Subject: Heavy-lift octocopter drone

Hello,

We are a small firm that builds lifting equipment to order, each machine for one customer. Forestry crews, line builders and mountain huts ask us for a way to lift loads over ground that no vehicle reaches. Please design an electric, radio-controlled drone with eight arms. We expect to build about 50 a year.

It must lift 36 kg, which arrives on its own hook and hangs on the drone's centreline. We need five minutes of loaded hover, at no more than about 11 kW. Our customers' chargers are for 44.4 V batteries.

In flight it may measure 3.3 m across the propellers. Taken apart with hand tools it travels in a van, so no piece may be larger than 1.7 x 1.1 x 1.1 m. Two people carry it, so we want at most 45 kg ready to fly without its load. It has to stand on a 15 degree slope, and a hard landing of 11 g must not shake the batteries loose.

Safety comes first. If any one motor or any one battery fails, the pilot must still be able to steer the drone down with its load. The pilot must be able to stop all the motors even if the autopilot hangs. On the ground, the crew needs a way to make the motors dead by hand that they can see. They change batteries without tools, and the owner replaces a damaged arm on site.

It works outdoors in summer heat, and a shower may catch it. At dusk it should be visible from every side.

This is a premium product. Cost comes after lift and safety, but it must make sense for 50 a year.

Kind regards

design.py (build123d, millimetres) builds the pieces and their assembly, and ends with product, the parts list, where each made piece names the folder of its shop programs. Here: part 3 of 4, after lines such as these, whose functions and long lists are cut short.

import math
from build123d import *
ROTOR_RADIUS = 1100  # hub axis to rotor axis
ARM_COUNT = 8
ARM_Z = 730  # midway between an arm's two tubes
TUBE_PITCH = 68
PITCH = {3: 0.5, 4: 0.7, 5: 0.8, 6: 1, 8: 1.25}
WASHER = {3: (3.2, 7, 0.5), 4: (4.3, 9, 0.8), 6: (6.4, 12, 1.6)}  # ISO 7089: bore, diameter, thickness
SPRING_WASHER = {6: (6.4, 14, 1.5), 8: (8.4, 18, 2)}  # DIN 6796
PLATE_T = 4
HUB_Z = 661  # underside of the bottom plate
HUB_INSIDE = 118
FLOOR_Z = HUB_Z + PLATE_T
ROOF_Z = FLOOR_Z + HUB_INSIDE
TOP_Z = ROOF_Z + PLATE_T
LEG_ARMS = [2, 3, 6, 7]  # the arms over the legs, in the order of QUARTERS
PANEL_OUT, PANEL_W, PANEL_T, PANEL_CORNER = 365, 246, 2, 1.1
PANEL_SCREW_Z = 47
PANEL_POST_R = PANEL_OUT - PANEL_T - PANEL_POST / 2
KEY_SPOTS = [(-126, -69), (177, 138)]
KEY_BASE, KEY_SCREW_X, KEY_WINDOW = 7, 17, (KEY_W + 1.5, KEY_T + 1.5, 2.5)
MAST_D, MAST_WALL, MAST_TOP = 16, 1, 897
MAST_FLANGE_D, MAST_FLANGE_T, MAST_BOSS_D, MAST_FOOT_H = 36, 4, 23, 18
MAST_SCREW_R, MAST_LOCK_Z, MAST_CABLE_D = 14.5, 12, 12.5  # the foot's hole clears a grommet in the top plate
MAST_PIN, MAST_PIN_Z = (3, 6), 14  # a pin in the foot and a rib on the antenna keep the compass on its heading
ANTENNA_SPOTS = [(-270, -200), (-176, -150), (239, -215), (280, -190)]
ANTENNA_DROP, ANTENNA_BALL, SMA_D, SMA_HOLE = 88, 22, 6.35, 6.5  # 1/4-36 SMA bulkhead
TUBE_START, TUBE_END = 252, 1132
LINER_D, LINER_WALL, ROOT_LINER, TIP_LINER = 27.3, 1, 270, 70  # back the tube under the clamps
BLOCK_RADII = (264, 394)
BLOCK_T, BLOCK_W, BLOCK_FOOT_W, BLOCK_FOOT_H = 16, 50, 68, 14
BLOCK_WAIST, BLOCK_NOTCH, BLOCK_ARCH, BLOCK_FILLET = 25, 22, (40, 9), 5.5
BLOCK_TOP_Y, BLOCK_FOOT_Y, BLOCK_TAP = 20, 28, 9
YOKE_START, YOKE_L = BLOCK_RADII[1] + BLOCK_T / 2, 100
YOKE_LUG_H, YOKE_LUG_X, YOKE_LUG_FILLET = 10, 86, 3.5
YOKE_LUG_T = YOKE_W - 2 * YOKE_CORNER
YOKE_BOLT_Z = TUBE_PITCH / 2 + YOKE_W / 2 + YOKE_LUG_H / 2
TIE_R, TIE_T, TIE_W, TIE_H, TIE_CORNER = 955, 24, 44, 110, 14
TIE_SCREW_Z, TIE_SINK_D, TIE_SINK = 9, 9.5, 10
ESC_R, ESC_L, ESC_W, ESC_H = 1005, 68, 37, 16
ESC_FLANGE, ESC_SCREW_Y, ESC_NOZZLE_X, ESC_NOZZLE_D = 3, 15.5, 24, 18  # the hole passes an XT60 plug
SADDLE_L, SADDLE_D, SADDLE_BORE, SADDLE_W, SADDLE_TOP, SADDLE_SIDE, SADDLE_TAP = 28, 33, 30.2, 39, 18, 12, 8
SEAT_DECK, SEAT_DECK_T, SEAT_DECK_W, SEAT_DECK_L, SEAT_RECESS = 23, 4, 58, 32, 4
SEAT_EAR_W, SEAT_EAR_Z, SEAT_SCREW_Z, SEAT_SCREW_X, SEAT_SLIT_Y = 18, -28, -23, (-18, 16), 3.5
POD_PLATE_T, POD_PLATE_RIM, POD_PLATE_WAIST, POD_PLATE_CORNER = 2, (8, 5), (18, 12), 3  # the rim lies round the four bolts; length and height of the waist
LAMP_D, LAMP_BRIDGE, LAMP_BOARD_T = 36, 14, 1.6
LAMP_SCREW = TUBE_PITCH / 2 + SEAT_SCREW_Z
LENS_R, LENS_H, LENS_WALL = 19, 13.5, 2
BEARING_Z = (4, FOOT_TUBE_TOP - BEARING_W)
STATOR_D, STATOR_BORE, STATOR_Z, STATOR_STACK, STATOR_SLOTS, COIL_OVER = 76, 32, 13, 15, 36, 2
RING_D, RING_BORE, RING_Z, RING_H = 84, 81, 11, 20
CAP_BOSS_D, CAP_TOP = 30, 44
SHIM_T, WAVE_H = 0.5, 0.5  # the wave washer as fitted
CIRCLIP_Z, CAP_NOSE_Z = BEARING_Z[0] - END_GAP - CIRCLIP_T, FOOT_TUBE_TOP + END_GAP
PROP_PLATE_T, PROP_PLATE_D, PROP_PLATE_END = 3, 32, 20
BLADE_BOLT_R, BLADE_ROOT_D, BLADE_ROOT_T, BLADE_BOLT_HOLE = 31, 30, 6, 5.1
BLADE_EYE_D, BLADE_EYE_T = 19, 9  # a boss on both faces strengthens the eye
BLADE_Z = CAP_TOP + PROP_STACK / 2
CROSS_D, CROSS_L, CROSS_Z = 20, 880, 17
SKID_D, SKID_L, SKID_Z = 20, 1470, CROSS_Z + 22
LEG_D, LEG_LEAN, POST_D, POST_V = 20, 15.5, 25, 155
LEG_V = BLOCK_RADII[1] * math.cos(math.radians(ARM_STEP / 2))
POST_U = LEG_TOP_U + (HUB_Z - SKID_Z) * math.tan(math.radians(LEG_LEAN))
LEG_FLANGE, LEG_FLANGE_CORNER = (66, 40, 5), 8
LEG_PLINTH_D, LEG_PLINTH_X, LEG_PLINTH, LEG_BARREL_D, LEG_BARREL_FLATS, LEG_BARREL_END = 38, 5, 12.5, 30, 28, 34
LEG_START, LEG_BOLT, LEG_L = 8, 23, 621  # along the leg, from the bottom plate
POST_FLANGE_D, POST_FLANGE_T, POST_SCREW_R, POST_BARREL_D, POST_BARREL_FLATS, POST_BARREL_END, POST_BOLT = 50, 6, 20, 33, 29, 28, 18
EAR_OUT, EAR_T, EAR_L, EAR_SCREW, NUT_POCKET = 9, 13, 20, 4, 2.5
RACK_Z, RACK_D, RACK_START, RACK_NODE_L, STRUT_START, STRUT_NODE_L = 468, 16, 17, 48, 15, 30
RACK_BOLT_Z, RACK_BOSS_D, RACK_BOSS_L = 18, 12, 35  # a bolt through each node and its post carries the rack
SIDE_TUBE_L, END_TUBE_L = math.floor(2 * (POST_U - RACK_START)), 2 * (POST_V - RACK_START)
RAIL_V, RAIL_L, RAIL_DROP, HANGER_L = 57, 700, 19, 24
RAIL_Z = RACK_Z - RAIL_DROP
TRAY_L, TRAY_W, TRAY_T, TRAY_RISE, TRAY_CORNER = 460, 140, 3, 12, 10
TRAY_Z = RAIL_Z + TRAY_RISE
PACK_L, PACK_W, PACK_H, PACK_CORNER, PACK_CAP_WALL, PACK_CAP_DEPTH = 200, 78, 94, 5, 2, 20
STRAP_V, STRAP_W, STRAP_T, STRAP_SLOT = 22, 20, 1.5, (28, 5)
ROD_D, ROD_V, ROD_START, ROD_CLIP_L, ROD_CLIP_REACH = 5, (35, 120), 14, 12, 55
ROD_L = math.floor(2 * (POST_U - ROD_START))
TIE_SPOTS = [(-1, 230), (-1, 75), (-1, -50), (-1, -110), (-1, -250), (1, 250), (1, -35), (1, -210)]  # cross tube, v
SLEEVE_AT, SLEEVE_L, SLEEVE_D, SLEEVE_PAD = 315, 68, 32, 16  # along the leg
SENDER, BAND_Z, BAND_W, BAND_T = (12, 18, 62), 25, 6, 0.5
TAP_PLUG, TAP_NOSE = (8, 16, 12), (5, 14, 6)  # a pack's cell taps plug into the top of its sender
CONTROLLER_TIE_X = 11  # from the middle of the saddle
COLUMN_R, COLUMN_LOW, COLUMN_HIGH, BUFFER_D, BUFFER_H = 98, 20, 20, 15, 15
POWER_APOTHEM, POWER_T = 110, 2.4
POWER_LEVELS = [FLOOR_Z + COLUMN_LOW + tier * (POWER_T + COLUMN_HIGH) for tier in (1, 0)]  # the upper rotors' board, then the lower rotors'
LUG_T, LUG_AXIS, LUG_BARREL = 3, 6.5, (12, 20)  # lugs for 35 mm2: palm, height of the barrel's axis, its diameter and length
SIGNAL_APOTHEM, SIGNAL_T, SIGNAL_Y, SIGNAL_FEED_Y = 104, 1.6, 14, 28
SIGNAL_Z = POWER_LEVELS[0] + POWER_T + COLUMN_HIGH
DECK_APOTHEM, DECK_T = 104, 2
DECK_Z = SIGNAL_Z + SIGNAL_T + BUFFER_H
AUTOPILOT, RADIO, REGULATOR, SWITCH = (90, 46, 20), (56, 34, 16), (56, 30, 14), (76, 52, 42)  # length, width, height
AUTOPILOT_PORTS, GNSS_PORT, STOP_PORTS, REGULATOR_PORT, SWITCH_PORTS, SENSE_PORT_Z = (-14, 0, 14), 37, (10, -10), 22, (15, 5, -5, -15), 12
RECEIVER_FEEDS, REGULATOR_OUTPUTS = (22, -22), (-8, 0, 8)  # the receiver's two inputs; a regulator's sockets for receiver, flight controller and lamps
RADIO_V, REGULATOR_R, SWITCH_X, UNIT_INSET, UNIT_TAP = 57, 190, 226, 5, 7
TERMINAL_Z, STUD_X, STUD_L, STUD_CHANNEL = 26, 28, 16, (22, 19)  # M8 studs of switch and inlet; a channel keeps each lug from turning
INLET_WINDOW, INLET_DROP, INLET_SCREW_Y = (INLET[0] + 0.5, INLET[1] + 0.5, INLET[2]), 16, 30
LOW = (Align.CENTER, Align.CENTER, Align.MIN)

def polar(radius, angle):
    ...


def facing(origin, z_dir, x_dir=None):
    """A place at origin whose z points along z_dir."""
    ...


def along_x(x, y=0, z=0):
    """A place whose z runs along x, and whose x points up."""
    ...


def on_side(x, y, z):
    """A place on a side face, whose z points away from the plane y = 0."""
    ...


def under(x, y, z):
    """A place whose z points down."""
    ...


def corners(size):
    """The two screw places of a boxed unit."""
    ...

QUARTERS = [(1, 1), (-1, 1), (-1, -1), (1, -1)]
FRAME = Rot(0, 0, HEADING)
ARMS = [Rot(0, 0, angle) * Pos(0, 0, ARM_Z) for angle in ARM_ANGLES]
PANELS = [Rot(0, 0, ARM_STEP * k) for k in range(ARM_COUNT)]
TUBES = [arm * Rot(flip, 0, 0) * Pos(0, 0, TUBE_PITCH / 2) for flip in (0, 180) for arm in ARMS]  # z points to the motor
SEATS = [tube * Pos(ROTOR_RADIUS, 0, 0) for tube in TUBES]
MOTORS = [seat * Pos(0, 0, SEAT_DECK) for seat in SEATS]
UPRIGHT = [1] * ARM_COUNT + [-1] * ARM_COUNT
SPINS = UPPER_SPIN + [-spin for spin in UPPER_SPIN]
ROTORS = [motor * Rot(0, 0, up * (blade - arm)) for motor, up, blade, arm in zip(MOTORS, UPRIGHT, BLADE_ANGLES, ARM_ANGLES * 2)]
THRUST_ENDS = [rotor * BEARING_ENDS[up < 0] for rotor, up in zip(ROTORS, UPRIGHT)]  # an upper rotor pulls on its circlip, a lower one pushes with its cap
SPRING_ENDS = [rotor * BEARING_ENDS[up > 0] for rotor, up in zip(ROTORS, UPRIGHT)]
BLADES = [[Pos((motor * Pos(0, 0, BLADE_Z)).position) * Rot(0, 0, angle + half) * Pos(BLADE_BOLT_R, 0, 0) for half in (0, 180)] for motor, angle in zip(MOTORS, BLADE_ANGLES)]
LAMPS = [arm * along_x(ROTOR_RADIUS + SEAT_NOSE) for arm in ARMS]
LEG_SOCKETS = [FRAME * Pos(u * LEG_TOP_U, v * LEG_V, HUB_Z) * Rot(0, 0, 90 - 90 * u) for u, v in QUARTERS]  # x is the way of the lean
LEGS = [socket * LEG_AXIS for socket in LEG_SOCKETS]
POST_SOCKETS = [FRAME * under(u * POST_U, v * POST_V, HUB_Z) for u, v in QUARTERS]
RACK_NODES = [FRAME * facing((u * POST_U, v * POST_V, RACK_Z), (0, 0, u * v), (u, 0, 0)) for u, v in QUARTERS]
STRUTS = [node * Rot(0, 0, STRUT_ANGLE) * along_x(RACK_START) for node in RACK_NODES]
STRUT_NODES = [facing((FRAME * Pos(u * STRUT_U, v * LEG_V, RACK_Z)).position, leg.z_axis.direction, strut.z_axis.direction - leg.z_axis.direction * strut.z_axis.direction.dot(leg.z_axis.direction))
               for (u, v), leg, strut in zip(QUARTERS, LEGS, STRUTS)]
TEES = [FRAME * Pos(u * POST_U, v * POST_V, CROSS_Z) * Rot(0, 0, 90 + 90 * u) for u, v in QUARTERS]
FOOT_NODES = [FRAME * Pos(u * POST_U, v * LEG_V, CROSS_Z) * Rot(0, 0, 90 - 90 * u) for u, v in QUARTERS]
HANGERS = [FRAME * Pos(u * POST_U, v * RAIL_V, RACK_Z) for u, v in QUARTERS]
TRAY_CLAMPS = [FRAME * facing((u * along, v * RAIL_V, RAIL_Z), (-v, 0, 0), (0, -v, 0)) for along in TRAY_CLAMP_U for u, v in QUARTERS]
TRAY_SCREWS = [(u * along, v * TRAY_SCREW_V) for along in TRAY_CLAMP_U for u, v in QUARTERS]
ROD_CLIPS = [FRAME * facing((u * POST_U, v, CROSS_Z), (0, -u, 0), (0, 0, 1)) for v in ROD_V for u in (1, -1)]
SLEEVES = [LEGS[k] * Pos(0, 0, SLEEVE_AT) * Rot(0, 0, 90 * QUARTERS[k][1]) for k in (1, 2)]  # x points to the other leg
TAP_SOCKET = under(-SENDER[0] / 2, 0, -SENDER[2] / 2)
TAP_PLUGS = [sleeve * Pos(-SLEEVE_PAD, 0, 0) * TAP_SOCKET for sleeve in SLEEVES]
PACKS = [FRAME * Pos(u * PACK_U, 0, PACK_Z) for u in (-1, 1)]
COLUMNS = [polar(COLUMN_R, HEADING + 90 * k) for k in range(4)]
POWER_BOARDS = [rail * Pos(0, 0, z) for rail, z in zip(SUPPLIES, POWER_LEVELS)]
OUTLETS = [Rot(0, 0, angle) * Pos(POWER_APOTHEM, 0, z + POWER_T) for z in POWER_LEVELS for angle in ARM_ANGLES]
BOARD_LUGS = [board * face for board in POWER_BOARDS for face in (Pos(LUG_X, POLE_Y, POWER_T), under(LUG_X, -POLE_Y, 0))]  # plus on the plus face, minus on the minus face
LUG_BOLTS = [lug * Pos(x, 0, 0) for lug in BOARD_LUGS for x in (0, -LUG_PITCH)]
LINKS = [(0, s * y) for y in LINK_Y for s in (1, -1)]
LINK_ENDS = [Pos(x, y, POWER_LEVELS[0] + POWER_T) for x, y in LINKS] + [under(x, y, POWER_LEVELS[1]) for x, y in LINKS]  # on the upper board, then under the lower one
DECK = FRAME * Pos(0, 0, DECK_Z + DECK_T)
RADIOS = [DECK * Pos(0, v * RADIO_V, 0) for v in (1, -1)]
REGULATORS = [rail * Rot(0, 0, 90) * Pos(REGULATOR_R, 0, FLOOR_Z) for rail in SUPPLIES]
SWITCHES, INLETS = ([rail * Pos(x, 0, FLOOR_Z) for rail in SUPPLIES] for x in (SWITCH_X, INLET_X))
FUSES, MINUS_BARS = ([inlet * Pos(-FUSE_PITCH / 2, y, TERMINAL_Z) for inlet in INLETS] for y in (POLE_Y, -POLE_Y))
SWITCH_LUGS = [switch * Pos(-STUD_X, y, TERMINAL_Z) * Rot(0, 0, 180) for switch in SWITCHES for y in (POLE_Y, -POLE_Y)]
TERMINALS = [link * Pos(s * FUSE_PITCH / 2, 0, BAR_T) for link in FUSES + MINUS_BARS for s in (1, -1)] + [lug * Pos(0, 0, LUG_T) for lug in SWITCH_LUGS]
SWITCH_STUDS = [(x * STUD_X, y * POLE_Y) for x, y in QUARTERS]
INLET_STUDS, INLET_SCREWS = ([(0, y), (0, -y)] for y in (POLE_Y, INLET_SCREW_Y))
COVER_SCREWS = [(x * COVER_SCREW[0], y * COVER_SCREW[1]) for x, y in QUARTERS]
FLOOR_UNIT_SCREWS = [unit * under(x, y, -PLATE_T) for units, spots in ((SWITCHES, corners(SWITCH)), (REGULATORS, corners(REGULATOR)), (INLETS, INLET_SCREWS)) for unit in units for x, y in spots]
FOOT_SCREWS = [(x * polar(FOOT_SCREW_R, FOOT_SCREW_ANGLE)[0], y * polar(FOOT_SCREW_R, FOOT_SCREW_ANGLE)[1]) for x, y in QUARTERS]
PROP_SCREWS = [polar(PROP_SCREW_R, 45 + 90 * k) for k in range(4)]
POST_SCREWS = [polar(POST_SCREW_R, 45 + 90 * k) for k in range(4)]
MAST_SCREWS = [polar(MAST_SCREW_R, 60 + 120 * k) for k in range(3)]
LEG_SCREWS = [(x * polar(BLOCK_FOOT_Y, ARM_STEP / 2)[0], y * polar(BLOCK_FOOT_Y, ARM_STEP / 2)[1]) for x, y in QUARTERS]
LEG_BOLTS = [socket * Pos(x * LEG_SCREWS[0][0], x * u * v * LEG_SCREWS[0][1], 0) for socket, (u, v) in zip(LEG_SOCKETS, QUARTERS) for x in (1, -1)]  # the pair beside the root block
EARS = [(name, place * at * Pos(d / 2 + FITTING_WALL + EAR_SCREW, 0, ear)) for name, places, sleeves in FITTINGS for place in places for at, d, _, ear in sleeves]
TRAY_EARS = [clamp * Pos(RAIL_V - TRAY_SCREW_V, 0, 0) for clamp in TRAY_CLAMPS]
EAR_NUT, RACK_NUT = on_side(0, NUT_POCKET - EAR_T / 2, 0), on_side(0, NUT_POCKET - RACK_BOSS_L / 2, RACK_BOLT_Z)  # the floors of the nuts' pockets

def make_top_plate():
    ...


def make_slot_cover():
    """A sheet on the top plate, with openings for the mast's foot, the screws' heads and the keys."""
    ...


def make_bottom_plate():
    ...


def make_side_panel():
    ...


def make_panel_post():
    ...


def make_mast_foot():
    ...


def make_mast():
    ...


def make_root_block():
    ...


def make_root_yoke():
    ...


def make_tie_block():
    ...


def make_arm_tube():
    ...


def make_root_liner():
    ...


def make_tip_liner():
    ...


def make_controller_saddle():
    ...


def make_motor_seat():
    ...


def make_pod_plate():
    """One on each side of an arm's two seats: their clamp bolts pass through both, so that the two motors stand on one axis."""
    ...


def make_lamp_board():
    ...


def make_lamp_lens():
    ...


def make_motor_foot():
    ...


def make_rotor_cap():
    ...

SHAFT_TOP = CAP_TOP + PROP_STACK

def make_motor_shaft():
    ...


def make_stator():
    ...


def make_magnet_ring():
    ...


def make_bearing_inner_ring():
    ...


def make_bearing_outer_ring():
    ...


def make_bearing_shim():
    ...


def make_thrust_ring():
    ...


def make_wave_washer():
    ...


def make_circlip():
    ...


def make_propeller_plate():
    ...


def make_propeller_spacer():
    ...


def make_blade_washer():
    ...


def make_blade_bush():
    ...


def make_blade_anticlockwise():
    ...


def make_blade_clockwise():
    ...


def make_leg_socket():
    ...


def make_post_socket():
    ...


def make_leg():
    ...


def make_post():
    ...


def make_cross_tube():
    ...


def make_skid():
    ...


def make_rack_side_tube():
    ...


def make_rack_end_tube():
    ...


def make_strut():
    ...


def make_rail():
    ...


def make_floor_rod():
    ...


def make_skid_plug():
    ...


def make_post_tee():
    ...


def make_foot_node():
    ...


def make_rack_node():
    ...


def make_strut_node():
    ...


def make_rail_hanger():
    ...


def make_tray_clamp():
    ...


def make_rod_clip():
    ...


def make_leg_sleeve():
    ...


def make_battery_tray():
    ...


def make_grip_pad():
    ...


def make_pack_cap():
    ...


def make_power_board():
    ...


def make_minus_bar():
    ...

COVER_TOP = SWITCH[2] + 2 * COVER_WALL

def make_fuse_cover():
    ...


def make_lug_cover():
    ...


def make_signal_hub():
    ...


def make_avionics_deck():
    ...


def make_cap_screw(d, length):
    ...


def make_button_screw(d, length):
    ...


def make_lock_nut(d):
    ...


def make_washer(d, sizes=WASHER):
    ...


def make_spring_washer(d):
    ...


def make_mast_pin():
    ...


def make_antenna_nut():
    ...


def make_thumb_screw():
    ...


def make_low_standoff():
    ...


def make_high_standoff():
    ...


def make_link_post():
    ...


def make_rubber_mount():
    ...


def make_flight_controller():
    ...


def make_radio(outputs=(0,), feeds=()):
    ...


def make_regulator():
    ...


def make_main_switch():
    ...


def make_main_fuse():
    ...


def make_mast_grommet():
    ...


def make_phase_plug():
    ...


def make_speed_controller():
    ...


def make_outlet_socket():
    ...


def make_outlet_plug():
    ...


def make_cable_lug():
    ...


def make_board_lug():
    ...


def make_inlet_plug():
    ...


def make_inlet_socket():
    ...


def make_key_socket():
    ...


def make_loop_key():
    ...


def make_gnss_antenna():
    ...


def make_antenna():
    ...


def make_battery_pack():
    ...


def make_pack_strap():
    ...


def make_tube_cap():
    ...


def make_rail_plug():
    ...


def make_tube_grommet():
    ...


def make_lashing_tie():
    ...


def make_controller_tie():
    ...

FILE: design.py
def make_tap_plug():
    with BuildPart() as plug:
        Box(*TAP_PLUG, align=LOW)
        with BuildSketch() as nose:
            Rectangle(*TAP_NOSE[:2])
            chamfer(nose.vertices().group_by(Axis.X)[0], 1.5)  # the key
        extrude(amount=-TAP_NOSE[2])
    return plug.part


def make_telemetry_sender():
    plug = make_tap_plug()
    with BuildPart() as sender:
        Box(*SENDER, align=(Align.MAX, Align.CENTER, Align.CENTER))
        chamfer(sender.edges().filter_by(Axis.Y), 1.5)
        with Locations(TAP_SOCKET):
            add(plug, mode=Mode.SUBTRACT)
    return sender.part


def make_sender_band():
    corner = (-SLEEVE_PAD - SENDER[0], SENDER[1] / 2)
    touch = polar(SLEEVE_D / 2, math.degrees(math.atan2(corner[1], corner[0]) - math.acos(SLEEVE_D / 2 / math.hypot(*corner))))
    with BuildSketch() as inside:
        with BuildLine():
            Polyline(touch, corner, (corner[0], -corner[1]), (touch[0], -touch[1]))
            ThreePointArc((touch[0], -touch[1]), (SLEEVE_D / 2, 0), touch)
        make_face()
    with BuildPart() as band:
        with BuildSketch():
            add(inside.sketch)
            offset(amount=BAND_T)
            add(inside.sketch, mode=Mode.SUBTRACT)
        extrude(amount=BAND_W / 2, both=True)
    return band.part


if __name__ == "__main__":
    button_3x6, button_3x8, button_3x10, button_4x6, button_4x8, button_4x10, button_4x12, button_4x16, button_5x25, button_6x12, button_6x16 = (
        make_button_screw(*size) for size in ((3, 6), (3, 8), (3, 10), (4, 6), (4, 8), (4, 10), (4, 12), (4, 16), (5, 25), (6, 12), (6, 16)))
    cap_3x10, cap_3x16, cap_3x25, cap_4x12, cap_4x16, cap_4x30, cap_4x35, cap_4x40, cap_5x25, cap_6x25 = (
        make_cap_screw(*size) for size in ((3, 10), (3, 16), (3, 25), (4, 12), (4, 16), (4, 30), (4, 35), (4, 40), (5, 25), (6, 25)))
    nut_3, nut_4, nut_5, nut_6, nut_8 = (make_lock_nut(d) for d in (3, 4, 5, 6, 8))
    blocks = [arm * Pos(r, 0, 0) for arm in ARMS for r in BLOCK_RADII]
    over_legs = [2 * k + 1 for k in LEG_ARMS]
    pod_face = SEAT_EAR_W / 2 + POD_PLATE_T

    def copies(piece, places):
        return [place * piece for place in places]

    assembly = Compound(children=[
        Pos(0, 0, HUB_Z) * make_bottom_plate(),  # Bottom plate-1
        Pos(0, 0, ROOF_Z) * make_top_plate(),  # Top plate-1
        Pos(0, 0, TOP_Z) * make_slot_cover(),  # Slot cover-1
        *copies(make_side_panel(), [p * facing((PANEL_OUT - PANEL_T, 0, FLOOR_Z + HUB_INSIDE / 2), (1, 0, 0), (0, 1, 0)) for p in PANELS]),  # Side panel

        *copies(make_panel_post(), [p * Pos(PANEL_POST_R, 0, FLOOR_Z + HUB_INSIDE / 2) for p in PANELS]),  # Panel post
        *copies(button_3x10, [p * along_x(PANEL_OUT, 0, FLOOR_Z + HUB_INSIDE / 2 + s * PANEL_SCREW_Z) for p in PANELS for s in (1, -1)]),  # Panel screw
        *copies(button_4x10, [p * at for at in (under(PANEL_POST_R, 0, HUB_Z), Pos(PANEL_POST_R, 0, TOP_Z)) for p in PANELS]),  # Panel post screw
        Pos(0, 0, ROOF_Z) * make_mast_grommet(),  # Mast grommet-1
        Pos(0, 0, TOP_Z) * make_mast_foot(),  # Mast foot-1
        *copies(button_3x8, [under(x, y, ROOF_Z) for x, y in MAST_SCREWS]),  # Mast foot screw
        on_side(0, MAST_BOSS_D / 2 - MAST_PIN[1], TOP_Z + MAST_PIN_Z) * make_mast_pin(),  # Mast pin-1
        Pos(0, 0, TOP_Z + MAST_FLANGE_T) * make_mast(),  # Mast-1
        along_x(MAST_D / 2 + 6, 0, TOP_Z + MAST_LOCK_Z) * make_thumb_screw(),  # Mast thumb screw-1
        Pos(0, 0, MAST_TOP) * make_gnss_antenna(),  # GNSS antenna-1
        *copies(make_key_socket(), [Pos(x, y, TOP_Z) for x, y in KEY_SPOTS]),  # Key socket
        *copies(button_3x8, [Pos(x + s * KEY_SCREW_X, y, TOP_Z) for x, y in KEY_SPOTS for s in (1, -1)]),  # Key socket screw
        *copies(make_loop_key(), [Pos(x, y, TOP_Z + KEY_BASE) for x, y in KEY_SPOTS]),  # Loop key
        *copies(make_antenna(), [Pos(x, y, HUB_Z) for x, y in ANTENNA_SPOTS]),  # Antenna
        *copies(make_antenna_nut(), [Pos(x, y, FLOOR_Z) for x, y in ANTENNA_SPOTS]),  # Antenna nut
        *copies(make_root_block(), blocks),  # Root block
        *copies(cap_6x25, [block * on_side(0, BLOCK_WAIST / 2, 0) for block in blocks]),  # Root clamp screw
        *copies(button_4x12, [t * on_side(BLOCK_RADII[1], BLOCK_W / 2, 0) for t in TUBES]),  # Root lock screw
        *copies(button_4x12, [block * Pos(0, s * BLOCK_TOP_Y, TOP_Z - ARM_Z) for block in blocks for s in (1, -1)]),  # Top plate screw
        *copies(button_4x12, [block * under(0, s * BLOCK_FOOT_Y, HUB_Z - ARM_Z) for k, block in enumerate(blocks) if k not in over_legs for s in (1, -1)]),  # Bottom plate screw
        *copies(make_root_yoke(), [arm * Pos(YOKE_START, 0, 0) for arm in ARMS]),  # Root yoke
        *copies(cap_4x16, [arm * on_side(YOKE_START + YOKE_LUG_X, YOKE_LUG_T / 2, s * YOKE_BOLT_Z) for arm in ARMS for s in (1, -1)]),  # Yoke bolt
        *copies(nut_4, [arm * on_side(YOKE_START + YOKE_LUG_X, -YOKE_LUG_T / 2, s * YOKE_BOLT_Z) for arm in ARMS for s in (1, -1)]),  # Yoke nut
        *copies(make_arm_tube(), [t * along_x(TUBE_START) for t in TUBES]),  # Arm tube
        *copies(make_root_liner(), [t * along_x(TUBE_START) for t in TUBES]),  # Root liner
        *copies(make_tube_grommet(), [t * along_x(TUBE_START) for t in TUBES]),  # Tube grommet
        *copies(make_tip_liner(), [t * along_x(TUBE_END - TIP_LINER) for t in TUBES]),  # Tip liner
        *copies(make_tie_block(), [arm * Pos(TIE_R, 0, 0) for arm in ARMS]),  # Tie block
        *copies(cap_5x25, [arm * on_side(TIE_R, TIE_W / 2 - TIE_SINK, s * TIE_SCREW_Z) for arm in ARMS for s in (1, -1)]),  # Tie screw
        *copies(button_4x8, [t * Pos(TIE_R, 0, (TIE_H - TUBE_PITCH) / 2) for t in TUBES]),  # Tie lock screw
        *copies(make_controller_saddle(), [t * Pos(ESC_R, 0, 0) for t in TUBES]),  # Controller saddle
        *copies(make_speed_controller(), [t * Pos(ESC_R, 0, SADDLE_TOP) for t in TUBES]),  # Speed controller
        *copies(cap_3x10, [t * Pos(ESC_R, s * ESC_SCREW_Y, SADDLE_TOP + ESC_FLANGE) for t in TUBES for s in (1, -1)]),  # Controller screw
        *copies(make_controller_tie(), [t * Pos(ESC_R + s * CONTROLLER_TIE_X, 0, 0) for t in TUBES[ARM_COUNT:] for s in (1, -1)]),  # Controller tie
        *copies(make_phase_plug(), [t * Pos(ESC_R + ESC_L / 2, 0, SEAT_DECK) for t in TUBES]),  # Phase plug
        *copies(make_motor_seat(), SEATS),  # Motor seat
        *copies(make_pod_plate(), [arm * on_side(ROTOR_RADIUS + sum(SEAT_SCREW_X) / 2, s * SEAT_EAR_W / 2, 0) for arm in ARMS for s in (1, -1)]),  # Pod plate
        *copies(cap_4x30, [seat * on_side(x, pod_face, SEAT_SCREW_Z) for seat in SEATS for x in SEAT_SCREW_X]),  # Seat screw
        *copies(nut_4, [seat * on_side(x, -pod_face, SEAT_SCREW_Z) for seat in SEATS for x in SEAT_SCREW_X]),  # Seat nut
        *copies(make_lamp_board(), LAMPS),  # Lamp board
        *copies(make_lamp_lens(), [lamp * Pos(0, 0, LAMP_BOARD_T) for lamp in LAMPS]),  # Lamp lens
        *copies(make_washer(3), [lamp * Pos(s * LAMP_SCREW, 0, LAMP_BOARD_T + LENS_WALL) for lamp in LAMPS for s in (1, -1)]),  # Lamp washer
        *copies(button_3x10, [lamp * Pos(s * LAMP_SCREW, 0, LAMP_BOARD_T + LENS_WALL + WASHER[3][2]) for lamp in LAMPS for s in (1, -1)]),  # Lamp screw
        *copies(make_motor_foot(), MOTORS),  # Motor foot
        *copies(cap_4x12, [motor * under(x, y, -SEAT_DECK_T) for motor in MOTORS for x, y in FOOT_SCREWS]),  # Motor screw
        *copies(make_stator(), [motor * Pos(0, 0, STATOR_Z) for motor in MOTORS]),  # Stator
        *copies(make_bearing_outer_ring(), [motor * Pos(0, 0, z) for motor in MOTORS for z in BEARING_Z]),  # Bearing outer ring
        *copies(make_bearing_inner_ring(), [rotor * Pos(0, 0, z) for rotor in ROTORS for z in BEARING_Z]),  # Bearing inner ring
        *copies(make_motor_shaft(), ROTORS),  # Motor shaft
        *copies(make_thrust_ring(), THRUST_ENDS),  # Thrust ring
        *copies(make_wave_washer(), SPRING_ENDS),  # Wave washer
        *copies(make_bearing_shim(), [end * Pos(0, 0, WAVE_H) for end in SPRING_ENDS]),  # Bearing shim
        *copies(make_circlip(), [rotor * Pos(0, 0, CIRCLIP_Z) for rotor in ROTORS]),  # Circlip
        *copies(make_rotor_cap(), ROTORS),  # Rotor cap
        *copies(make_magnet_ring(), [rotor * Pos(0, 0, RING_Z) for rotor in ROTORS]),  # Magnet ring
        *copies(make_propeller_plate(), [rotor * Pos(0, 0, z) for rotor in ROTORS for z in (CAP_TOP, SHAFT_TOP - PROP_PLATE_T)]),  # Propeller plate
        *copies(make_propeller_spacer(), [rotor * Pos(0, 0, CAP_TOP + PROP_PLATE_T) for rotor in ROTORS]),  # Propeller spacer
        *copies(make_blade_anticlockwise(), [place for pair, spin in zip(BLADES, SPINS) if spin > 0 for place in pair]),  # Blade anticlockwise
        *copies(make_blade_clockwise(), [place for pair, spin in zip(BLADES, SPINS) if spin < 0 for place in pair]),  # Blade clockwise
        *copies(make_blade_washer(), [rotor * Pos(s * BLADE_BOLT_R, 0, z) for rotor in ROTORS for z in (CAP_TOP + PROP_PLATE_T, BLADE_Z + BLADE_EYE_T / 2) for s in (1, -1)]),  # Blade washer
        *copies(make_blade_bush(), [rotor * Pos(s * BLADE_BOLT_R, 0, CAP_TOP + PROP_PLATE_T) for rotor in ROTORS for s in (1, -1)]),  # Blade bush
        *copies(button_5x25, [rotor * Pos(s * BLADE_BOLT_R, 0, SHAFT_TOP) for rotor in ROTORS for s in (1, -1)]),  # Blade bolt
        *copies(nut_5, [rotor * under(s * BLADE_BOLT_R, 0, CAP_TOP) for rotor in ROTORS for s in (1, -1)]),  # Blade nut
        *copies(cap_3x25, [rotor * Pos(x, y, SHAFT_TOP) for rotor in ROTORS for x, y in PROP_SCREWS]),  # Propeller screw
        *copies(make_leg_socket(), LEG_SOCKETS),  # Leg socket
        *copies(button_4x16, [socket * under(x, y, -LEG_FLANGE[2]) for socket in LEG_SOCKETS for x, y in LEG_SCREWS]),  # Leg socket screw
        *copies(nut_4, [bolt * Pos(0, 0, PLATE_T) for bolt in LEG_BOLTS]),  # Leg socket nut
        *copies(make_post_socket(), POST_SOCKETS),  # Post socket
        *copies(button_4x10, [socket * under(x, y, -PLATE_T) for socket in POST_SOCKETS for x, y in POST_SCREWS]),  # Post socket screw
        *copies(make_leg(), [leg * Pos(0, 0, LEG_START) for leg in LEGS]),  # Leg
        *copies(make_post(), [socket * Pos(0, 0, POST_FLANGE_T) for socket in POST_SOCKETS]),  # Post
        *copies(cap_4x35, [p * on_side(0, w / 2, z) for places, w, z in ((LEGS, LEG_BARREL_FLATS, LEG_BOLT), (POST_SOCKETS, POST_BARREL_FLATS, POST_BOLT)) for p in places]),  # Cross bolt
        *copies(nut_4, [p * on_side(0, -w / 2, z) for places, w, z in ((LEGS, LEG_BARREL_FLATS, LEG_BOLT), (POST_SOCKETS, POST_BARREL_FLATS, POST_BOLT)) for p in places]),  # Cross bolt nut
        *copies(make_post_tee(), TEES),  # Post tee
        *copies(make_foot_node(), FOOT_NODES),  # Foot node
        *copies(make_cross_tube(), [FRAME * facing((u * POST_U, -CROSS_L / 2, CROSS_Z), (0, 1, 0)) for u in (1, -1)]),  # Cross tube
        *copies(make_tube_cap(), [FRAME * facing((u * POST_U, v * CROSS_L / 2, CROSS_Z), (0, v, 0), (0, 0, 1)) for u, v in QUARTERS]),  # Tube cap
        *copies(make_skid(), [FRAME * along_x(-SKID_L / 2, v * LEG_V, SKID_Z) for v in (1, -1)]),  # Skid
        *copies(make_skid_plug(), [FRAME * facing((u * SKID_L / 2, v * LEG_V, SKID_Z), (u, 0, 0)) for u, v in QUARTERS]),  # Skid plug
        *copies(make_rod_clip(), ROD_CLIPS),  # Rod clip
        *copies(make_floor_rod(), [FRAME * along_x(-ROD_L / 2, v, CROSS_Z) for v in ROD_V]),  # Floor rod
        *copies(make_lashing_tie(), [FRAME * under(u * POST_U, v, CROSS_Z) for u, v in TIE_SPOTS]),  # Lashing tie
        *copies(make_rack_node(), RACK_NODES),  # Rack node
        *copies(make_washer(4), [node * on_side(0, RACK_BOSS_L / 2, RACK_BOLT_Z) for node in RACK_NODES]),  # Rack washer
        *copies(cap_4x40, [node * on_side(0, RACK_BOSS_L / 2 + WASHER[4][2], RACK_BOLT_Z) for node in RACK_NODES]),  # Rack bolt
        *copies(nut_4, [node * RACK_NUT for node in RACK_NODES]),  # Rack nut
        *copies(make_rack_side_tube(), [FRAME * along_x(-SIDE_TUBE_L / 2, v * POST_V, RACK_Z) for v in (1, -1)]),  # Rack side tube
        *copies(make_rack_end_tube(), [FRAME * facing((u * POST_U, -END_TUBE_L / 2, RACK_Z), (0, 1, 0)) for u in (1, -1)]),  # Rack end tube
        *copies(make_strut(), STRUTS),  # Strut
        *copies(make_strut_node(), STRUT_NODES),  # Strut node
        *copies(make_rail_hanger(), HANGERS),  # Rail hanger
        *copies(make_rail(), [FRAME * along_x(-RAIL_L / 2, v * RAIL_V, RAIL_Z) for v in (1, -1)]),  # Rail
        *copies(make_rail_plug(), [FRAME * facing((u * RAIL_L / 2, v * RAIL_V, RAIL_Z), (u, 0, 0)) for u, v in QUARTERS]),  # Rail plug
        *copies(make_leg_sleeve(), SLEEVES),  # Leg sleeve
        *copies(make_telemetry_sender(), [sleeve * Pos(-SLEEVE_PAD, 0, 0) for sleeve in SLEEVES]),  # Telemetry sender
        *copies(make_tap_plug(), TAP_PLUGS),  # Tap plug
        *copies(make_sender_band(), [sleeve * Pos(0, 0, s * BAND_Z) for sleeve in SLEEVES for s in (1, -1)]),  # Sender band
        *copies(make_washer(3), [ear * on_side(0, EAR_T / 2, 0) for _, ear in EARS]),  # Fitting washer
        *copies(cap_3x16, [ear * on_side(0, EAR_T / 2 + WASHER[3][2], 0) for _, ear in EARS]),  # Fitting bolt
        *copies(nut_3, [ear * EAR_NUT for _, ear in EARS]),  # Fitting nut
        *copies(make_tray_clamp(), TRAY_CLAMPS),  # Tray clamp
        FRAME * Pos(0, 0, TRAY_Z) * make_battery_tray(),  # Battery tray-1
        *copies(cap_3x25, [FRAME * Pos(u, v, TRAY_Z + TRAY_T) for u, v in TRAY_SCREWS]),  # Tray bolt
        *copies(nut_3, [ear * EAR_NUT for ear in TRAY_EARS]),  # Tray nut
        FRAME * Pos(0, 0, TRAY_Z + TRAY_T) * make_grip_pad(),  # Grip pad-1
        *copies(make_battery_pack(), PACKS),  # Battery pack
        *copies(make_pack_cap(), [pack * on_side(0, v * PACK_L / 2, PACK_H / 2) for pack in PACKS for v in (1, -1)]),  # Pack cap
        *copies(make_pack_strap(), [FRAME * Pos(0, v * STRAP_V, TRAY_Z) for v in (1, -1)]),  # Pack strap
        *copies(make_inlet_socket(), INLETS),  # Inlet socket
        *copies(make_inlet_plug(), [inlet * Pos(0, 0, -PLATE_T - INLET_DROP) for inlet in INLETS]),  # Inlet plug
        *copies(make_main_switch(), SWITCHES),  # Main switch
        *copies(make_main_fuse(), FUSES),  # Main fuse
        *copies(make_minus_bar(), MINUS_BARS),  # Minus bar
        *copies(make_cable_lug(), SWITCH_LUGS),  # Cable lug
        *copies(make_spring_washer(8), TERMINALS),  # Terminal spring
        *copies(nut_8, [stud * Pos(0, 0, SPRING_WASHER[8][2]) for stud in TERMINALS]),  # Terminal nut
        *copies(make_fuse_cover(), SWITCHES),  # Fuse cover
        *copies(make_lug_cover(), [switch * Rot(0, 0, 180) for switch in SWITCHES]),  # Lug cover
        *copies(button_3x10, [switch * Pos(x, y, COVER_TOP) for switch in SWITCHES for x, y in COVER_SCREWS]),  # Cover screw
        *copies(make_regulator(), REGULATORS),  # Regulator
        *copies(button_3x10, FLOOR_UNIT_SCREWS),  # Unit screw
        *copies(make_low_standoff(), [Pos(x, y, FLOOR_Z) for x, y in COLUMNS]),  # Low standoff
        *copies(button_4x12, [under(x, y, HUB_Z) for x, y in COLUMNS]),  # Standoff screw
        *copies(make_power_board(), POWER_BOARDS),  # Power board
        *copies(make_outlet_socket(), OUTLETS),  # Outlet socket
        *copies(make_outlet_plug(), OUTLETS),  # Outlet plug
        *copies(make_board_lug(), BOARD_LUGS),  # Board lug
        *copies(make_spring_washer(6), [hole * Pos(0, 0, LUG_T) for hole in LUG_BOLTS]),  # Lug spring
        *copies(button_6x16, [hole * Pos(0, 0, LUG_T + SPRING_WASHER[6][2]) for hole in LUG_BOLTS]),  # Lug bolt
        *copies(make_washer(6), [hole * under(0, 0, -POWER_T) for hole in LUG_BOLTS]),  # Lug washer
        *copies(nut_6, [hole * under(0, 0, -POWER_T - WASHER[6][2]) for hole in LUG_BOLTS]),  # Lug nut
        *copies(make_link_post(), [Pos(x, y, POWER_LEVELS[1] + POWER_T) for x, y in LINKS]),  # Link post
        *copies(make_spring_washer(6), LINK_ENDS),  # Link spring
        *copies(button_6x12, [end * Pos(0, 0, SPRING_WASHER[6][2]) for end in LINK_ENDS]),  # Link screw
        *copies(make_high_standoff(), [Pos(x, y, z + POWER_T) for z in POWER_LEVELS for x, y in COLUMNS]),  # High standoff
        Pos(0, 0, SIGNAL_Z) * make_signal_hub(),  # Signal hub-1
        *copies(make_rubber_mount(), [Pos(x, y, SIGNAL_Z + SIGNAL_T) for x, y in COLUMNS]),  # Rubber mount
        Pos(0, 0, DECK_Z) * make_avionics_deck(),  # Avionics deck-1
        *copies(button_4x6, [Pos(x, y, DECK_Z + DECK_T) for x, y in COLUMNS]),  # Deck screw
        DECK * make_flight_controller(),  # Flight controller-1
        RADIOS[0] * make_radio(STOP_PORTS, RECEIVER_FEEDS),  # Control receiver-1
        RADIOS[1] * make_radio(),  # Data radio-1
        *copies(button_3x6, [unit * under(x, y, -DECK_T) for unit, size in ((DECK, AUTOPILOT), *zip(RADIOS, [RADIO] * 2)) for x, y in corners(size)]),  # Avionics screw
    ])

    # ------------------------------------------------------------ names, materials and ratings
    def each(name, k, per=1):
        """The copies of a piece that belong to the k-th rotor, arm or fitting."""
        return [f"{name}-{k * per + j + 1}" for j in range(per)]

    def every(name, count):
        return each(name, 0, count)

    def one(name, k=0):
        return f"{name}-{k + 1}"

    def blades(k):
        return each("Blade anticlockwise" if SPINS[k] > 0 else "Blade clockwise", SPINS[:k].count(SPINS[k]), 2)

    def made(material, finish):
        return {"material": material, "finish": finish}

    def bought(name, material, finish, grams, **more):
        return {"bought": name, "material": material, "finish": finish, "grams": grams, **more}

    def thread(male, d, pitch, start, end, x=0, y=0):
        return {"male": male, "d": d, "pitch": pitch, "from": [x, y, start], "to": [x, y, end]}

    def unit_threads(size):
        return [thread(False, 3, PITCH[3], 0, UNIT_TAP, x, y) for x, y in corners(size)]

    def studs(spots):
        return [thread(True, 8, PITCH[8], TERMINAL_Z, TERMINAL_Z + STUD_L, x, y) for x, y in spots]

    LAMINATE = made("phenolic laminate", "#16171a gloss plastic")
    CARBON_TUBE = made("aluminium 7075-T6", "black anodised")
    STRONG, LIGHT, NYLON = made("aluminium 7075-T6", "black anodised"), made("aluminium 6061-T6", "black anodised"), made("PA12", "black plastic")
    # The blades stay stiff when warm and wet, and are free of flutter to 4,700 rpm, 1.3 times full speed. They are paired by weight, and each rotor is trimmed on a balancer to G6.3.
    BLADE = made("PPS-GF40", "#3a3f4c plastic")
    MOTOR = "frameless outer-rotor brushless motor 7615, 36 slots, 42 poles, N42SH magnets, 100 rpm/V, 50 V, 35 A rated, 60 A peak"
    made_pieces = {
        "Bottom plate": LAMINATE, "Top plate": LAMINATE, "Side panel": made("phenolic laminate", "#26262b plastic"), "Battery tray": LAMINATE, "Avionics deck": LAMINATE,
        "Root liner": made("phenolic laminate", "#b9b27a plastic"), "Tip liner": made("phenolic laminate", "#b9b27a plastic"),
        **dict.fromkeys(["Arm tube", "Leg", "Post", "Cross tube", "Rack side tube", "Rack end tube", "Strut", "Rail", "Mast"], CARBON_TUBE),
        **dict.fromkeys(["Root block", "Root yoke", "Tie block", "Motor seat", "Propeller plate", "Floor rod"], STRONG),
        **dict.fromkeys(["Panel post", "Mast foot", "Motor foot", "Rotor cap", "Leg socket", "Post socket"], LIGHT),
        **dict.fromkeys(["Post tee", "Rack node", "Strut node", "Rail hanger", "Tray clamp", "Rod clip", "Leg sleeve", "Pack cap", "Fuse cover", "Lug cover"], NYLON),
        "Foot node": made("PA12", "#b5cfdf plastic"), "Controller saddle": made("aluminium 6061-T6", "#3c3d42 anodised"), "Propeller spacer": made("aluminium 6061-T6", "aluminium"),
        **dict.fromkeys(["Skid", "Pod plate"], made("aluminium 7075-T6", "polished aluminium")), "Minus bar": made("copper", "tin"), "Skid plug": made("brass C360", "brass"), **dict.fromkeys(["Motor shaft", "Blade bush"], made("stainless steel 303", "stainless steel")),
        "Blade anticlockwise": BLADE, "Blade clockwise": BLADE, "Blade washer": made("acetal (POM)", "black plastic"), "Lamp lens": made("PC", "clear"), "Slot cover": made("PC", "clear"), "Grip pad": made("rubber EPDM", "black rubber"),
        "Lamp board": made("FR4", "white plastic"), "Power board": made("FR4", "green plastic"), "Signal hub": made("FR4", "green plastic")}
    standard_parts = {  # screws of class 10.9 or better; those in tapped holes have a locking patch, the others a nylon-insert nut
        "ISO7380 M3x6": ["Avionics screw"], "ISO7380 M3x8": ["Mast foot screw", "Key socket screw"], "ISO7380 M3x10": ["Panel screw", "Lamp screw", "Unit screw", "Cover screw"],
        "ISO7380 M4x6": ["Deck screw"], "ISO7380 M4x8": ["Tie lock screw"], "ISO7380 M4x10": ["Panel post screw", "Post socket screw"],
        "ISO7380 M4x12": ["Top plate screw", "Bottom plate screw", "Standoff screw", "Root lock screw"], "ISO7380 M4x16": ["Leg socket screw"], "ISO7380 M5x25": ["Blade bolt"], "ISO7380 M6x12": ["Link screw"], "ISO7380 M6x16": ["Lug bolt"],
        "ISO4762 M3x10": ["Controller screw"], "ISO4762 M3x16": ["Fitting bolt"], "ISO4762 M3x25": ["Tray bolt", "Propeller screw"], "ISO4762 M4x12": ["Motor screw"], "ISO4762 M4x16": ["Yoke bolt"],
        "ISO4762 M4x30": ["Seat screw"], "ISO4762 M4x35": ["Cross bolt"], "ISO4762 M4x40": ["Rack bolt"], "ISO4762 M5x25": ["Tie screw"], "ISO4762 M6x25": ["Root clamp screw"],
        "ISO7089 M3": ["Lamp washer", "Fitting washer"], "ISO7089 M4": ["Rack washer"], "ISO7089 M6": ["Lug washer"], "ISO10511 M3": ["Fitting nut", "Tray nut"],
        "ISO10511 M4": ["Yoke nut", "Seat nut", "Leg socket nut", "Cross bolt nut", "Rack nut"], "ISO7040 M5": ["Blade nut"], "ISO7040 M6": ["Lug nut"], "ISO7040 M8": ["Terminal nut"],
        "ISO2338 3x6": ["Mast pin"], "BEARING 6901": ["Bearing outer ring", "Bearing inner ring"]}
    bought_units = {
        "Stator": bought(MOTOR, "copper on silicon steel", "copper", 260),
        "Magnet ring": bought(MOTOR, "steel and neodymium magnets", "black paint", 106),

        "Bearing shim": bought("bearing shim 12 x 15.5 x 0.5, sold in steps of 0.02", "steel", "steel", 0.3),
        "Thrust ring": bought("hardened shim ring 12 x 15.5 x 1", "steel", "steel", 0.6),
        "Wave washer": bought("wave spring washer 12.2 x 15.8 x 0.35, three waves, 0.85 high free, 55 N at 0.5", "spring steel", "blackened steel", 0.2, flexible=True),
        "Circlip": bought("shaft circlip DIN 471 12 x 1, groove 11.5 x 1.1", "spring steel", "blackened steel", 0.5, flexible=True),
        "Speed controller": bought("brushless speed controller 60 A, 6 to 12 cells, two CAN ports, potted in a finned case, with a keyed socket for the phases", "aluminium", "#55565c paint", 75),
        "Phase plug": bought("keyed three-pole motor plug 60 A", "PA66 and brass", "black plastic", 6),
        "Flight controller": bought("flight controller with three inertial units, barometer, two CAN buses and two 5 V inputs", "aluminium", "dark grey anodised", 110, threads=unit_threads(AUTOPILOT)),
        "Control receiver": bought("radio control receiver 2.4 GHz, two antennas, two switched outputs, two 5 V inputs with a diode in each", "aluminium", "black anodised", 35, threads=unit_threads(RADIO)),
        "Data radio": bought("telemetry radio 900 MHz, two antennas, 5 V", "aluminium", "black anodised", 45, threads=unit_threads(RADIO)),
        "Regulator": bought("step-down regulator, 60 V to 5.2 V 5 A, with three outputs that are limited singly", "aluminium", "black anodised", 45, threads=unit_threads(REGULATOR)),
        "Main switch": bought("two-way solid-state main switch for parallel packs, 60 V, 400 A, limiting at 900 A, with M8 studs, precharge, enable and stop inputs, fused auxiliary output, current and voltage sensor",
                              "aluminium", "black anodised", 380, threads=unit_threads(SWITCH) + studs(SWITCH_STUDS) + [thread(False, 3, PITCH[3], SWITCH[2], SWITCH[2] - UNIT_TAP, x, y) for x, y in COVER_SCREWS]),
        "Main fuse": bought("bolt-down MEGA fuse 350 A, 70 V, M8", "PA66 and copper", "black plastic", 20),
        "Mast grommet": bought("rubber grommet 10 x 6 for a panel of 4 mm", "rubber", "black rubber", 0.7, flexible=True),
        "Battery pack": bought("lithium polymer pack 12S 44.4 V 15 Ah 30 C, with protection board and thermistor", "lithium polymer", "#2f8fd0 plastic", 3200),
        "Pack strap": bought("webbing strap 20 mm with cam buckle", "polyester webbing", "black fabric", 25, flexible=True),
        "Inlet socket": bought("two-pole keyed anti-spark panel socket 60 V, 360 A, 700 A peak, with M8 studs, four signal pins on a plugged lead and two M3 brass inserts", "PA66 and copper", "black plastic", 95,
                               threads=studs(INLET_STUDS) + [thread(False, 3, PITCH[3], 0, UNIT_TAP, x, y) for x, y in INLET_SCREWS]),
        "Inlet plug": bought("two-pole keyed anti-spark angle plug 60 V, 360 A, 700 A peak, with four signal pins and latch", "PA66 and copper", "black plastic", 80),
        "Outlet socket": bought("XT60PW board connector 60 A", "PA66 and brass", "yellow plastic", 4),
        "Outlet plug": bought("XT60 cable plug 60 A", "PA66 and brass", "yellow plastic", 4),
        "Cable lug": bought("tubular cable lug 35 mm2, M8", "copper", "tin", 22),
        "Board lug": bought("tubular cable lug 35 mm2, two M6 holes 16 apart", "copper", "tin", 26),
        "Link post": bought("tin-plated brass spacer 20 mm, tapped M6 right through, 13 across flats", "brass", "tin", 21, threads=[thread(False, 6, PITCH[6], 0, COLUMN_HIGH)]),
        **dict.fromkeys(["Lug spring", "Link spring"], bought("conical spring washer DIN 6796 M6, 6.4 x 14 x 1.5", "spring steel", "zinc steel", 1.4)),
        "Terminal spring": bought("conical spring washer DIN 6796 M8, 8.4 x 18 x 2", "spring steel", "zinc steel", 3.1),
        "Key socket": bought("XT90 panel connector with two M3 brass inserts", "PA66 and brass", "black plastic", 12, threads=[thread(False, 3, PITCH[3], -PLATE_T, -PLATE_T - 5, s * KEY_SCREW_X) for s in (1, -1)]),
        "Loop key": bought("XT90 anti-spark loop key with 6 mm eye", "PA66 and brass", "#e6e632 plastic", 14),
        "GNSS antenna": bought("GNSS antenna with receiver and compass, 28 mm, keyed spigot, 5 V", "ABS", "black plastic", 12),
        "Antenna": bought("stalk antenna with SMA bulkhead", "ABS and brass", "black plastic", 14, threads=[thread(True, SMA_D, 0.706, 0, PLATE_T + 6)]),
        "Antenna nut": bought("SMA nut 1/4-36", "brass", "gold", 0.5, threads=[thread(False, SMA_D, 0.706, 0, 2)]),
        "Mast thumb screw": bought("knurled thumb screw M3 x 6, with collar and locking patch, head 12 x 7.5", "stainless steel 303", "blackened steel", 3.5, threads=[thread(True, 3, PITCH[3], 0, -6)]),
        "Low standoff": bought("brass spacer 20 mm, tapped M4 right through, 7 across flats", "brass", "nickel", 5.5, threads=[thread(False, 4, PITCH[4], 0, COLUMN_LOW)]),
        "High standoff": bought("brass spacer 20 mm, M4 stud 8 mm and M4 hole 10 deep, 7 across flats", "brass", "nickel", 7, threads=[thread(True, 4, PITCH[4], 0, -8), thread(False, 4, PITCH[4], COLUMN_HIGH, COLUMN_HIGH - 10)]),
        "Rubber mount": bought("silicone gel buffer mount 15 x 15 M4, 0.4 N/mm, stud 10 mm and tapped hole", "steel with bonded rubber", "black", 7.6,  # the deck bounces at 12 Hz and rocks at 18 and 21 Hz; the rotors turn at 30 Hz or more
                               threads=[thread(True, 4, PITCH[4], 0, -10), thread(False, 4, PITCH[4], BUFFER_H, BUFFER_H - 5)]),
        "Tube cap": bought("rubber skid cap with a sole, for a 20 mm tube", "rubber", "black rubber", 9),
        "Rail plug": bought("rubber plug for a 16 mm tube", "rubber", "black rubber", 2.5),
        "Tube grommet": bought("open rubber grommet for a tube's end, 25.3 mm, bore 23", "rubber", "black rubber", 1.5),
        "Lashing tie": bought("cable tie 4.8 x 200, nylon, 220 N", "pa66", "black plastic", 1.45),
        "Controller tie": bought("heat-stabilised nylon tie, 4.8 wide and 250 long, for 105 C", "pa66", "black plastic", 1.5, flexible=True),
        "Telemetry sender": bought("battery voltage alarm and telemetry sender, 2 to 12 cells", "ABS", "black plastic", 18),
        "Tap plug": bought("keyed cell-tap plug, 14 poles in two rows, 2 mm pitch, with latch", "PA66 and brass", "black plastic", 2),
        "Sender band": bought("stainless band clip 6 mm", "stainless steel 304", "stainless steel", 3, flexible=True)}

    # ------------------------------------------------------------ what holds what
    ROTOR_COUNT = 2 * ARM_COUNT
    rotor_names = [f"{'upper' if up > 0 else 'lower'} rotor {k % ARM_COUNT + 1}" for k, up in enumerate(UPRIGHT)]
    rotor_pieces = {"Bearing inner ring": 2, "Motor shaft": 1, "Thrust ring": 1, "Wave washer": 1, "Bearing shim": 1, "Circlip": 1, "Rotor cap": 1, "Magnet ring": 1, "Propeller plate": 2, "Propeller spacer": 1, "Blade washer": 4, "Blade bush": 2, "Blade bolt": 2, "Blade nut": 2, "Propeller screw": 4}
    joins = []
    for k in range(ROTOR_COUNT):
        arm, arm_tube = k % ARM_COUNT, one("Arm tube", k)
        joins += [[arm_tube, one(name, k), "glue"] for name in ("Root liner", "Tip liner", "Controller saddle")]
        joins += [[arm_tube, clamp, "clamp"] for clamp in (*each("Root block", arm, 2), one("Root yoke", arm), one("Tie block", arm), one("Motor seat", k))]
        joins += [[ring, one("Motor foot", k), "press"] for ring in each("Bearing outer ring", k, 2)]
        joins += [[one("Rotor cap", k), one("Motor shaft", k), "press"]]
        joins += [[one("Stator", k), one("Motor foot", k), "glue"], [one("Magnet ring", k), one("Rotor cap", k), "glue"], [one("Circlip", k), one("Motor shaft", k), "snap"]]
        joins += [[one("Tube grommet", k), one("Root liner", k), "press"]]
        joins += [[one("Outlet socket", k), one("Power board", k // ARM_COUNT), "solder"]]
    for k, (u, v) in enumerate(QUARTERS):
        end, side = u < 0, v < 0
        joins += [[one(a, i), one(b, k), how] for a, i, b, how in (
            ("Post", k, "Post tee", "glue"), ("Cross tube", end, "Post tee", "clamp"), ("Leg", k, "Foot node", "glue"), ("Cross tube", end, "Foot node", "clamp"), ("Skid", side, "Foot node", "clamp"),
            ("Cross tube", end, "Tube cap", "press"), ("Skid", side, "Skid plug", "glue"), ("Rail", side, "Rail plug", "press"), ("Post", k, "Rack node", "clamp"), ("Rack side tube", side, "Rack node", "glue"),
            ("Rack end tube", end, "Rack node", "glue"), ("Strut", k, "Rack node", "glue"), ("Strut", k, "Strut node", "glue"), ("Leg", k, "Strut node", "clamp"),
            ("Rack end tube", end, "Rail hanger", "clamp"), ("Rail", side, "Rail hanger", "clamp"),
            ("Cross tube", k % 2, "Rod clip", "clamp"), ("Floor rod", k // 2, "Rod clip", "glue"), ("Battery pack", k // 2, "Pack cap", "glue"))]
    for k in range(2):
        joins += [[one("Leg", k + 1), one("Leg sleeve", k), "clamp"]]
        joins += [[band, one(name, k), "clamp"] for band in each("Sender band", k, 2) for name in ("Leg sleeve", "Telemetry sender")]
        joins += [[one("Pack strap", k), held, "tie"] for held in (*every("Battery pack", 2), "Battery tray-1")]  # drawn tight in a cam buckle
    for plug, socket, count in (("Outlet plug", "Outlet socket", ROTOR_COUNT), ("Phase plug", "Speed controller", ROTOR_COUNT), ("Loop key", "Key socket", len(KEY_SPOTS)), ("Inlet plug", "Inlet socket", len(INLETS)),
                                ("Tap plug", "Telemetry sender", len(TAP_PLUGS))):
        joins += [[one(plug, k), one(socket, k), "press"] for k in range(count)]  # plugged by hand, and held by sprung contacts or a latch
    joins += [[one("Lashing tie", k), one("Cross tube", u < 0), "tie"] for k, (u, _) in enumerate(TIE_SPOTS)]
    joins += [[tie, one(name, k + ARM_COUNT), "tie"] for k in range(ARM_COUNT) for tie in each("Controller tie", k, 2) for name in ("Controller saddle", "Speed controller")]
    joins += [[one("Rail", v < 0), one("Tray clamp", k), "clamp"] for k, (_, v) in enumerate(TRAY_SCREWS)]
    joins += [["Mast pin-1", "Mast foot-1", "press"], ["GNSS antenna-1", "Mast-1", "glue"], ["Grip pad-1", "Battery tray-1", "glue"], ["Slot cover-1", "Top plate-1", "glue"]]

    # ------------------------------------------------------------ order of assembly
    UP, DOWN = (0, 0, 1), (0, 0, -1)

    def put(names, way=None, travel=30, place=Pos()):
        """One step; way is given in the axes of place."""
        step = {"put": [names] if isinstance(names, str) else list(names)}
        return {**step, "from": list((place * Pos(way)).position - place.position), "travel": travel} if way else step

    def group(name, steps, *how):
        return [{"group": name, "steps": steps}, put(f"@{name}", *how)]

    def bolt_up(kind):
        """The clamp nuts, washers and bolts of one kind of fitting."""
        return [put(one(name, k), (0, s, 0), travel, ear) for k, (owner, ear) in enumerate(EARS) if owner == kind for name, s, travel in (("Fitting nut", -1, 15), ("Fitting washer", 1, 10), ("Fitting bolt", 1, 22))]

    def motor_steps(k):
        at, bearings = MOTORS[k], list(zip(each("Bearing outer ring", k, 2), each("Bearing inner ring", k, 2)))
        at_cap, at_circlip = (("Bearing shim", "Wave washer"), ("Thrust ring",)) if UPRIGHT[k] > 0 else (("Thrust ring",), ("Wave washer", "Bearing shim"))
        rotor = [put(one("Rotor cap", k)), put(one("Magnet ring", k), DOWN, 10, at), put(one("Motor shaft", k), UP, 48, at), *[put(one(name, k), DOWN, 35, at) for name in at_cap]]
        return [put(one("Motor foot", k)), put(bearings[0], DOWN, 15, at), put(bearings[1], UP, 10, at), put(one("Stator", k), UP, 20, at), *group(f"bell {k + 1}", rotor, UP, 35, at),
                *[put(one(name, k), DOWN, 10, at) for name in (*at_circlip, "Circlip", "Motor seat")], put(each("Motor screw", k, 4), DOWN, 15, at)]

    def arm_steps(k):
        at, pair, out, back = ARMS[k], (k, k + ARM_COUNT), (1, 0, 0), (-1, 0, 0)
        both = lambda name: [one(name, i) for i in pair]
        steps = [put(both("Arm tube")), put(both("Root liner"), back, ROOT_LINER + 10, at), put(both("Tip liner"), out, TIP_LINER + 10, at), put(one("Tie block", k), out, 200, at),
                 put(both("Controller saddle"), out, 160, at), put(one("Root yoke", k), back, 260, at), *[put(one("Tie lock screw", i), UP, 15, TUBES[i]) for i in pair],
                 put(each("Tie screw", k, 2) + each("Yoke bolt", k, 2), (0, 1, 0), 40, at), put(each("Yoke nut", k, 2), (0, -1, 0), 15, at), put(both("Tube grommet"), back, 12, at)]
        for i in pair:
            steps += [put(one("Speed controller", i), UP, 15, TUBES[i]), put(each("Controller screw", i, 2), UP, 25, TUBES[i]), put(one("Phase plug", i), out, 10, at),
                      *group(f"motor {i + 1}", motor_steps(i), out, 75, at)]
        steps += [{"put": each("Controller tie", k, 2), "in_place": "tied"}, *[put(plate, (0, s, 0), 15, at) for plate, s in zip(each("Pod plate", k, 2), (1, -1))]]
        steps += [put(each(name, i, 2), (0, s, 0), travel, TUBES[i]) for i in pair for name, s, travel in (("Seat screw", 1, 35), ("Seat nut", -1, 15))]
        return steps + [put(one("Lamp board", k), out, 10, at), put(one("Lamp lens", k), out, 10, at), put(each("Lamp washer", k, 2), out, 10, at), put(each("Lamp screw", k, 2), out, 15, at)]

    def arm_in_steps(k):
        """The finished arm slides into its two root blocks up to the yoke, and comes off the same way."""
        return [*group(f"arm {k + 1}", arm_steps(k), (1, 0, 0), 180, ARMS[k]), *[put(one("Root lock screw", i), (0, 1, 0), 20, TUBES[i]) for i in (k, k + ARM_COUNT)],
                put(each("Root clamp screw", k, 2), (0, 1, 0), 40, ARMS[k])]

    def power_steps(k):
        lugs = [step for j in (2 * k, 2 * k + 1) for step in (
            put(one("Board lug", j), UP, 15, BOARD_LUGS[j]),
            *[put(each(name, j, 2), way, 25, BOARD_LUGS[j]) for name, way in (("Lug spring", UP), ("Lug bolt", UP), ("Lug washer", DOWN), ("Lug nut", DOWN))])]
        links = [put(each(name, k, len(LINKS)), (UP, DOWN)[k], 15) for name in ("Link spring", "Link screw")]
        aside, in_place = ([put(every("Link post", len(LINKS)), UP), *links], []) if k else ([], links)  # the posts go in on the lower board
        return [*group(f"power board {k + 1}", [put(one("Power board", k)), put(each("Outlet socket", k, ARM_COUNT), UP), *lugs, *aside], UP, 130), put(each("High standoff", k, 4), UP), *in_place,
                *[put(plug, (1, 0, 0), 12, arm) for plug, arm in zip(each("Outlet plug", k, ARM_COUNT), ARMS)]]

    def propeller_steps(k):
        at, plates, washers = MOTORS[k], each("Propeller plate", k, 2), each("Blade washer", k, 4)
        layers = [[one("Propeller spacer", k), *washers[:2]], blades(k), washers[2:], each("Blade bush", k, 2), plates[1]]
        propeller = [put(plates[0]), *[put(layer, UP, 15, at) for layer in layers], put(each("Blade bolt", k, 2), UP, 30, at), put(each("Blade nut", k, 2), DOWN, 12, at)]
        return [*group(f"propeller {k + 1}", propeller, UP, 30, at), put(each("Propeller screw", k, 4), UP, 30, at)]

    def rack_end_steps(u):
        ends = [k for k, quarter in enumerate(QUARTERS) if quarter[0] == u]
        return [put(one("Rack end tube", u < 0)), *[put(one(name, k), (0, QUARTERS[k][1], 0), travel, FRAME) for k in ends for name, travel in (("Rail hanger", 100), ("Rack node", 30))]]

    through_bolts = [one("Leg socket screw", 4 * k + j) for k, (u, v) in enumerate(QUARTERS) for j, (x, y) in enumerate(QUARTERS) if x * y == u * v]
    deck_steps = [put("Avionics deck-1"), put(["Flight controller-1", "Control receiver-1", "Data radio-1"], UP), put(every("Avionics screw", 6), DOWN)]
    lid_steps = [put("Top plate-1"), put("Slot cover-1", UP), put("Mast grommet-1", UP), put("Mast foot-1", UP), put("Mast pin-1", (0, 1, 0), 10), put(every("Mast foot screw", 3) + every("Key socket", 2), DOWN), put(every("Key socket screw", 4), UP),
                 put("Mast-1", UP), put("Mast thumb screw-1", (1, 0, 0), 15), put("GNSS antenna-1", UP)]
    rack_steps = [put(every("Rail", 2)), *[put(one("Tray clamp", k), (math.copysign(1, u), 0, 0), RAIL_L / 2 - abs(u) + HANGER_L, FRAME) for k, (u, _) in enumerate(TRAY_SCREWS)], put("Battery tray-1", UP), put(every("Tray nut", 8), DOWN),
                  put(every("Tray bolt", 8), UP), put("Grip pad-1", UP), *group("front of the rack", rack_end_steps(1), (1, 0, 0), 50, FRAME), put(every("Rack side tube", 2), (-1, 0, 0), 30, FRAME),
                  *group("back of the rack", rack_end_steps(-1), (-1, 0, 0), 50, FRAME), *bolt_up("Rail hanger"), *[put(one(name, k), UP, 30, STRUTS[k]) for k in range(4) for name in ("Strut", "Strut node")]]
    order = [
        put("Bottom plate-1"), put(every("Post socket", 4) + every("Leg socket", 4) + every("Antenna", 4), DOWN),
        put(every("Post socket screw", 16) + every("Antenna nut", 4), UP), put(through_bolts, DOWN), put(every("Leg socket nut", 8), UP),
        put(every("Inlet socket", 2) + every("Main switch", 2) + every("Regulator", 2) + every("Low standoff", 4), UP), put(every("Unit screw", len(FLOOR_UNIT_SCREWS)) + every("Standoff screw", 4), DOWN),
        put(every("Main fuse", 2) + every("Minus bar", 2) + every("Cable lug", 4), UP), put(every("Terminal spring", len(TERMINALS)), UP), put(every("Terminal nut", len(TERMINALS)), UP),
        put(every("Fuse cover", 2) + every("Lug cover", 2), UP, 40), put(every("Cover screw", 8), UP, 15),
        put(every("Root block", 16), UP), put(every("Bottom plate screw", 24) + [name for name in every("Leg socket screw", 16) if name not in through_bolts], DOWN),
        *[step for k in range(ARM_COUNT) for step in arm_in_steps(k)], *power_steps(1), *power_steps(0),
        put("Signal hub-1", UP, 70), put(every("Rubber mount", 4), UP), *group("deck", deck_steps, UP, 60), put(every("Deck screw", 4), UP),
        put(every("Panel post", ARM_COUNT), UP), put(each("Panel post screw", 0, ARM_COUNT), DOWN), *group("lid", lid_steps, UP), put(every("Top plate screw", 32) + each("Panel post screw", 1, ARM_COUNT), UP),
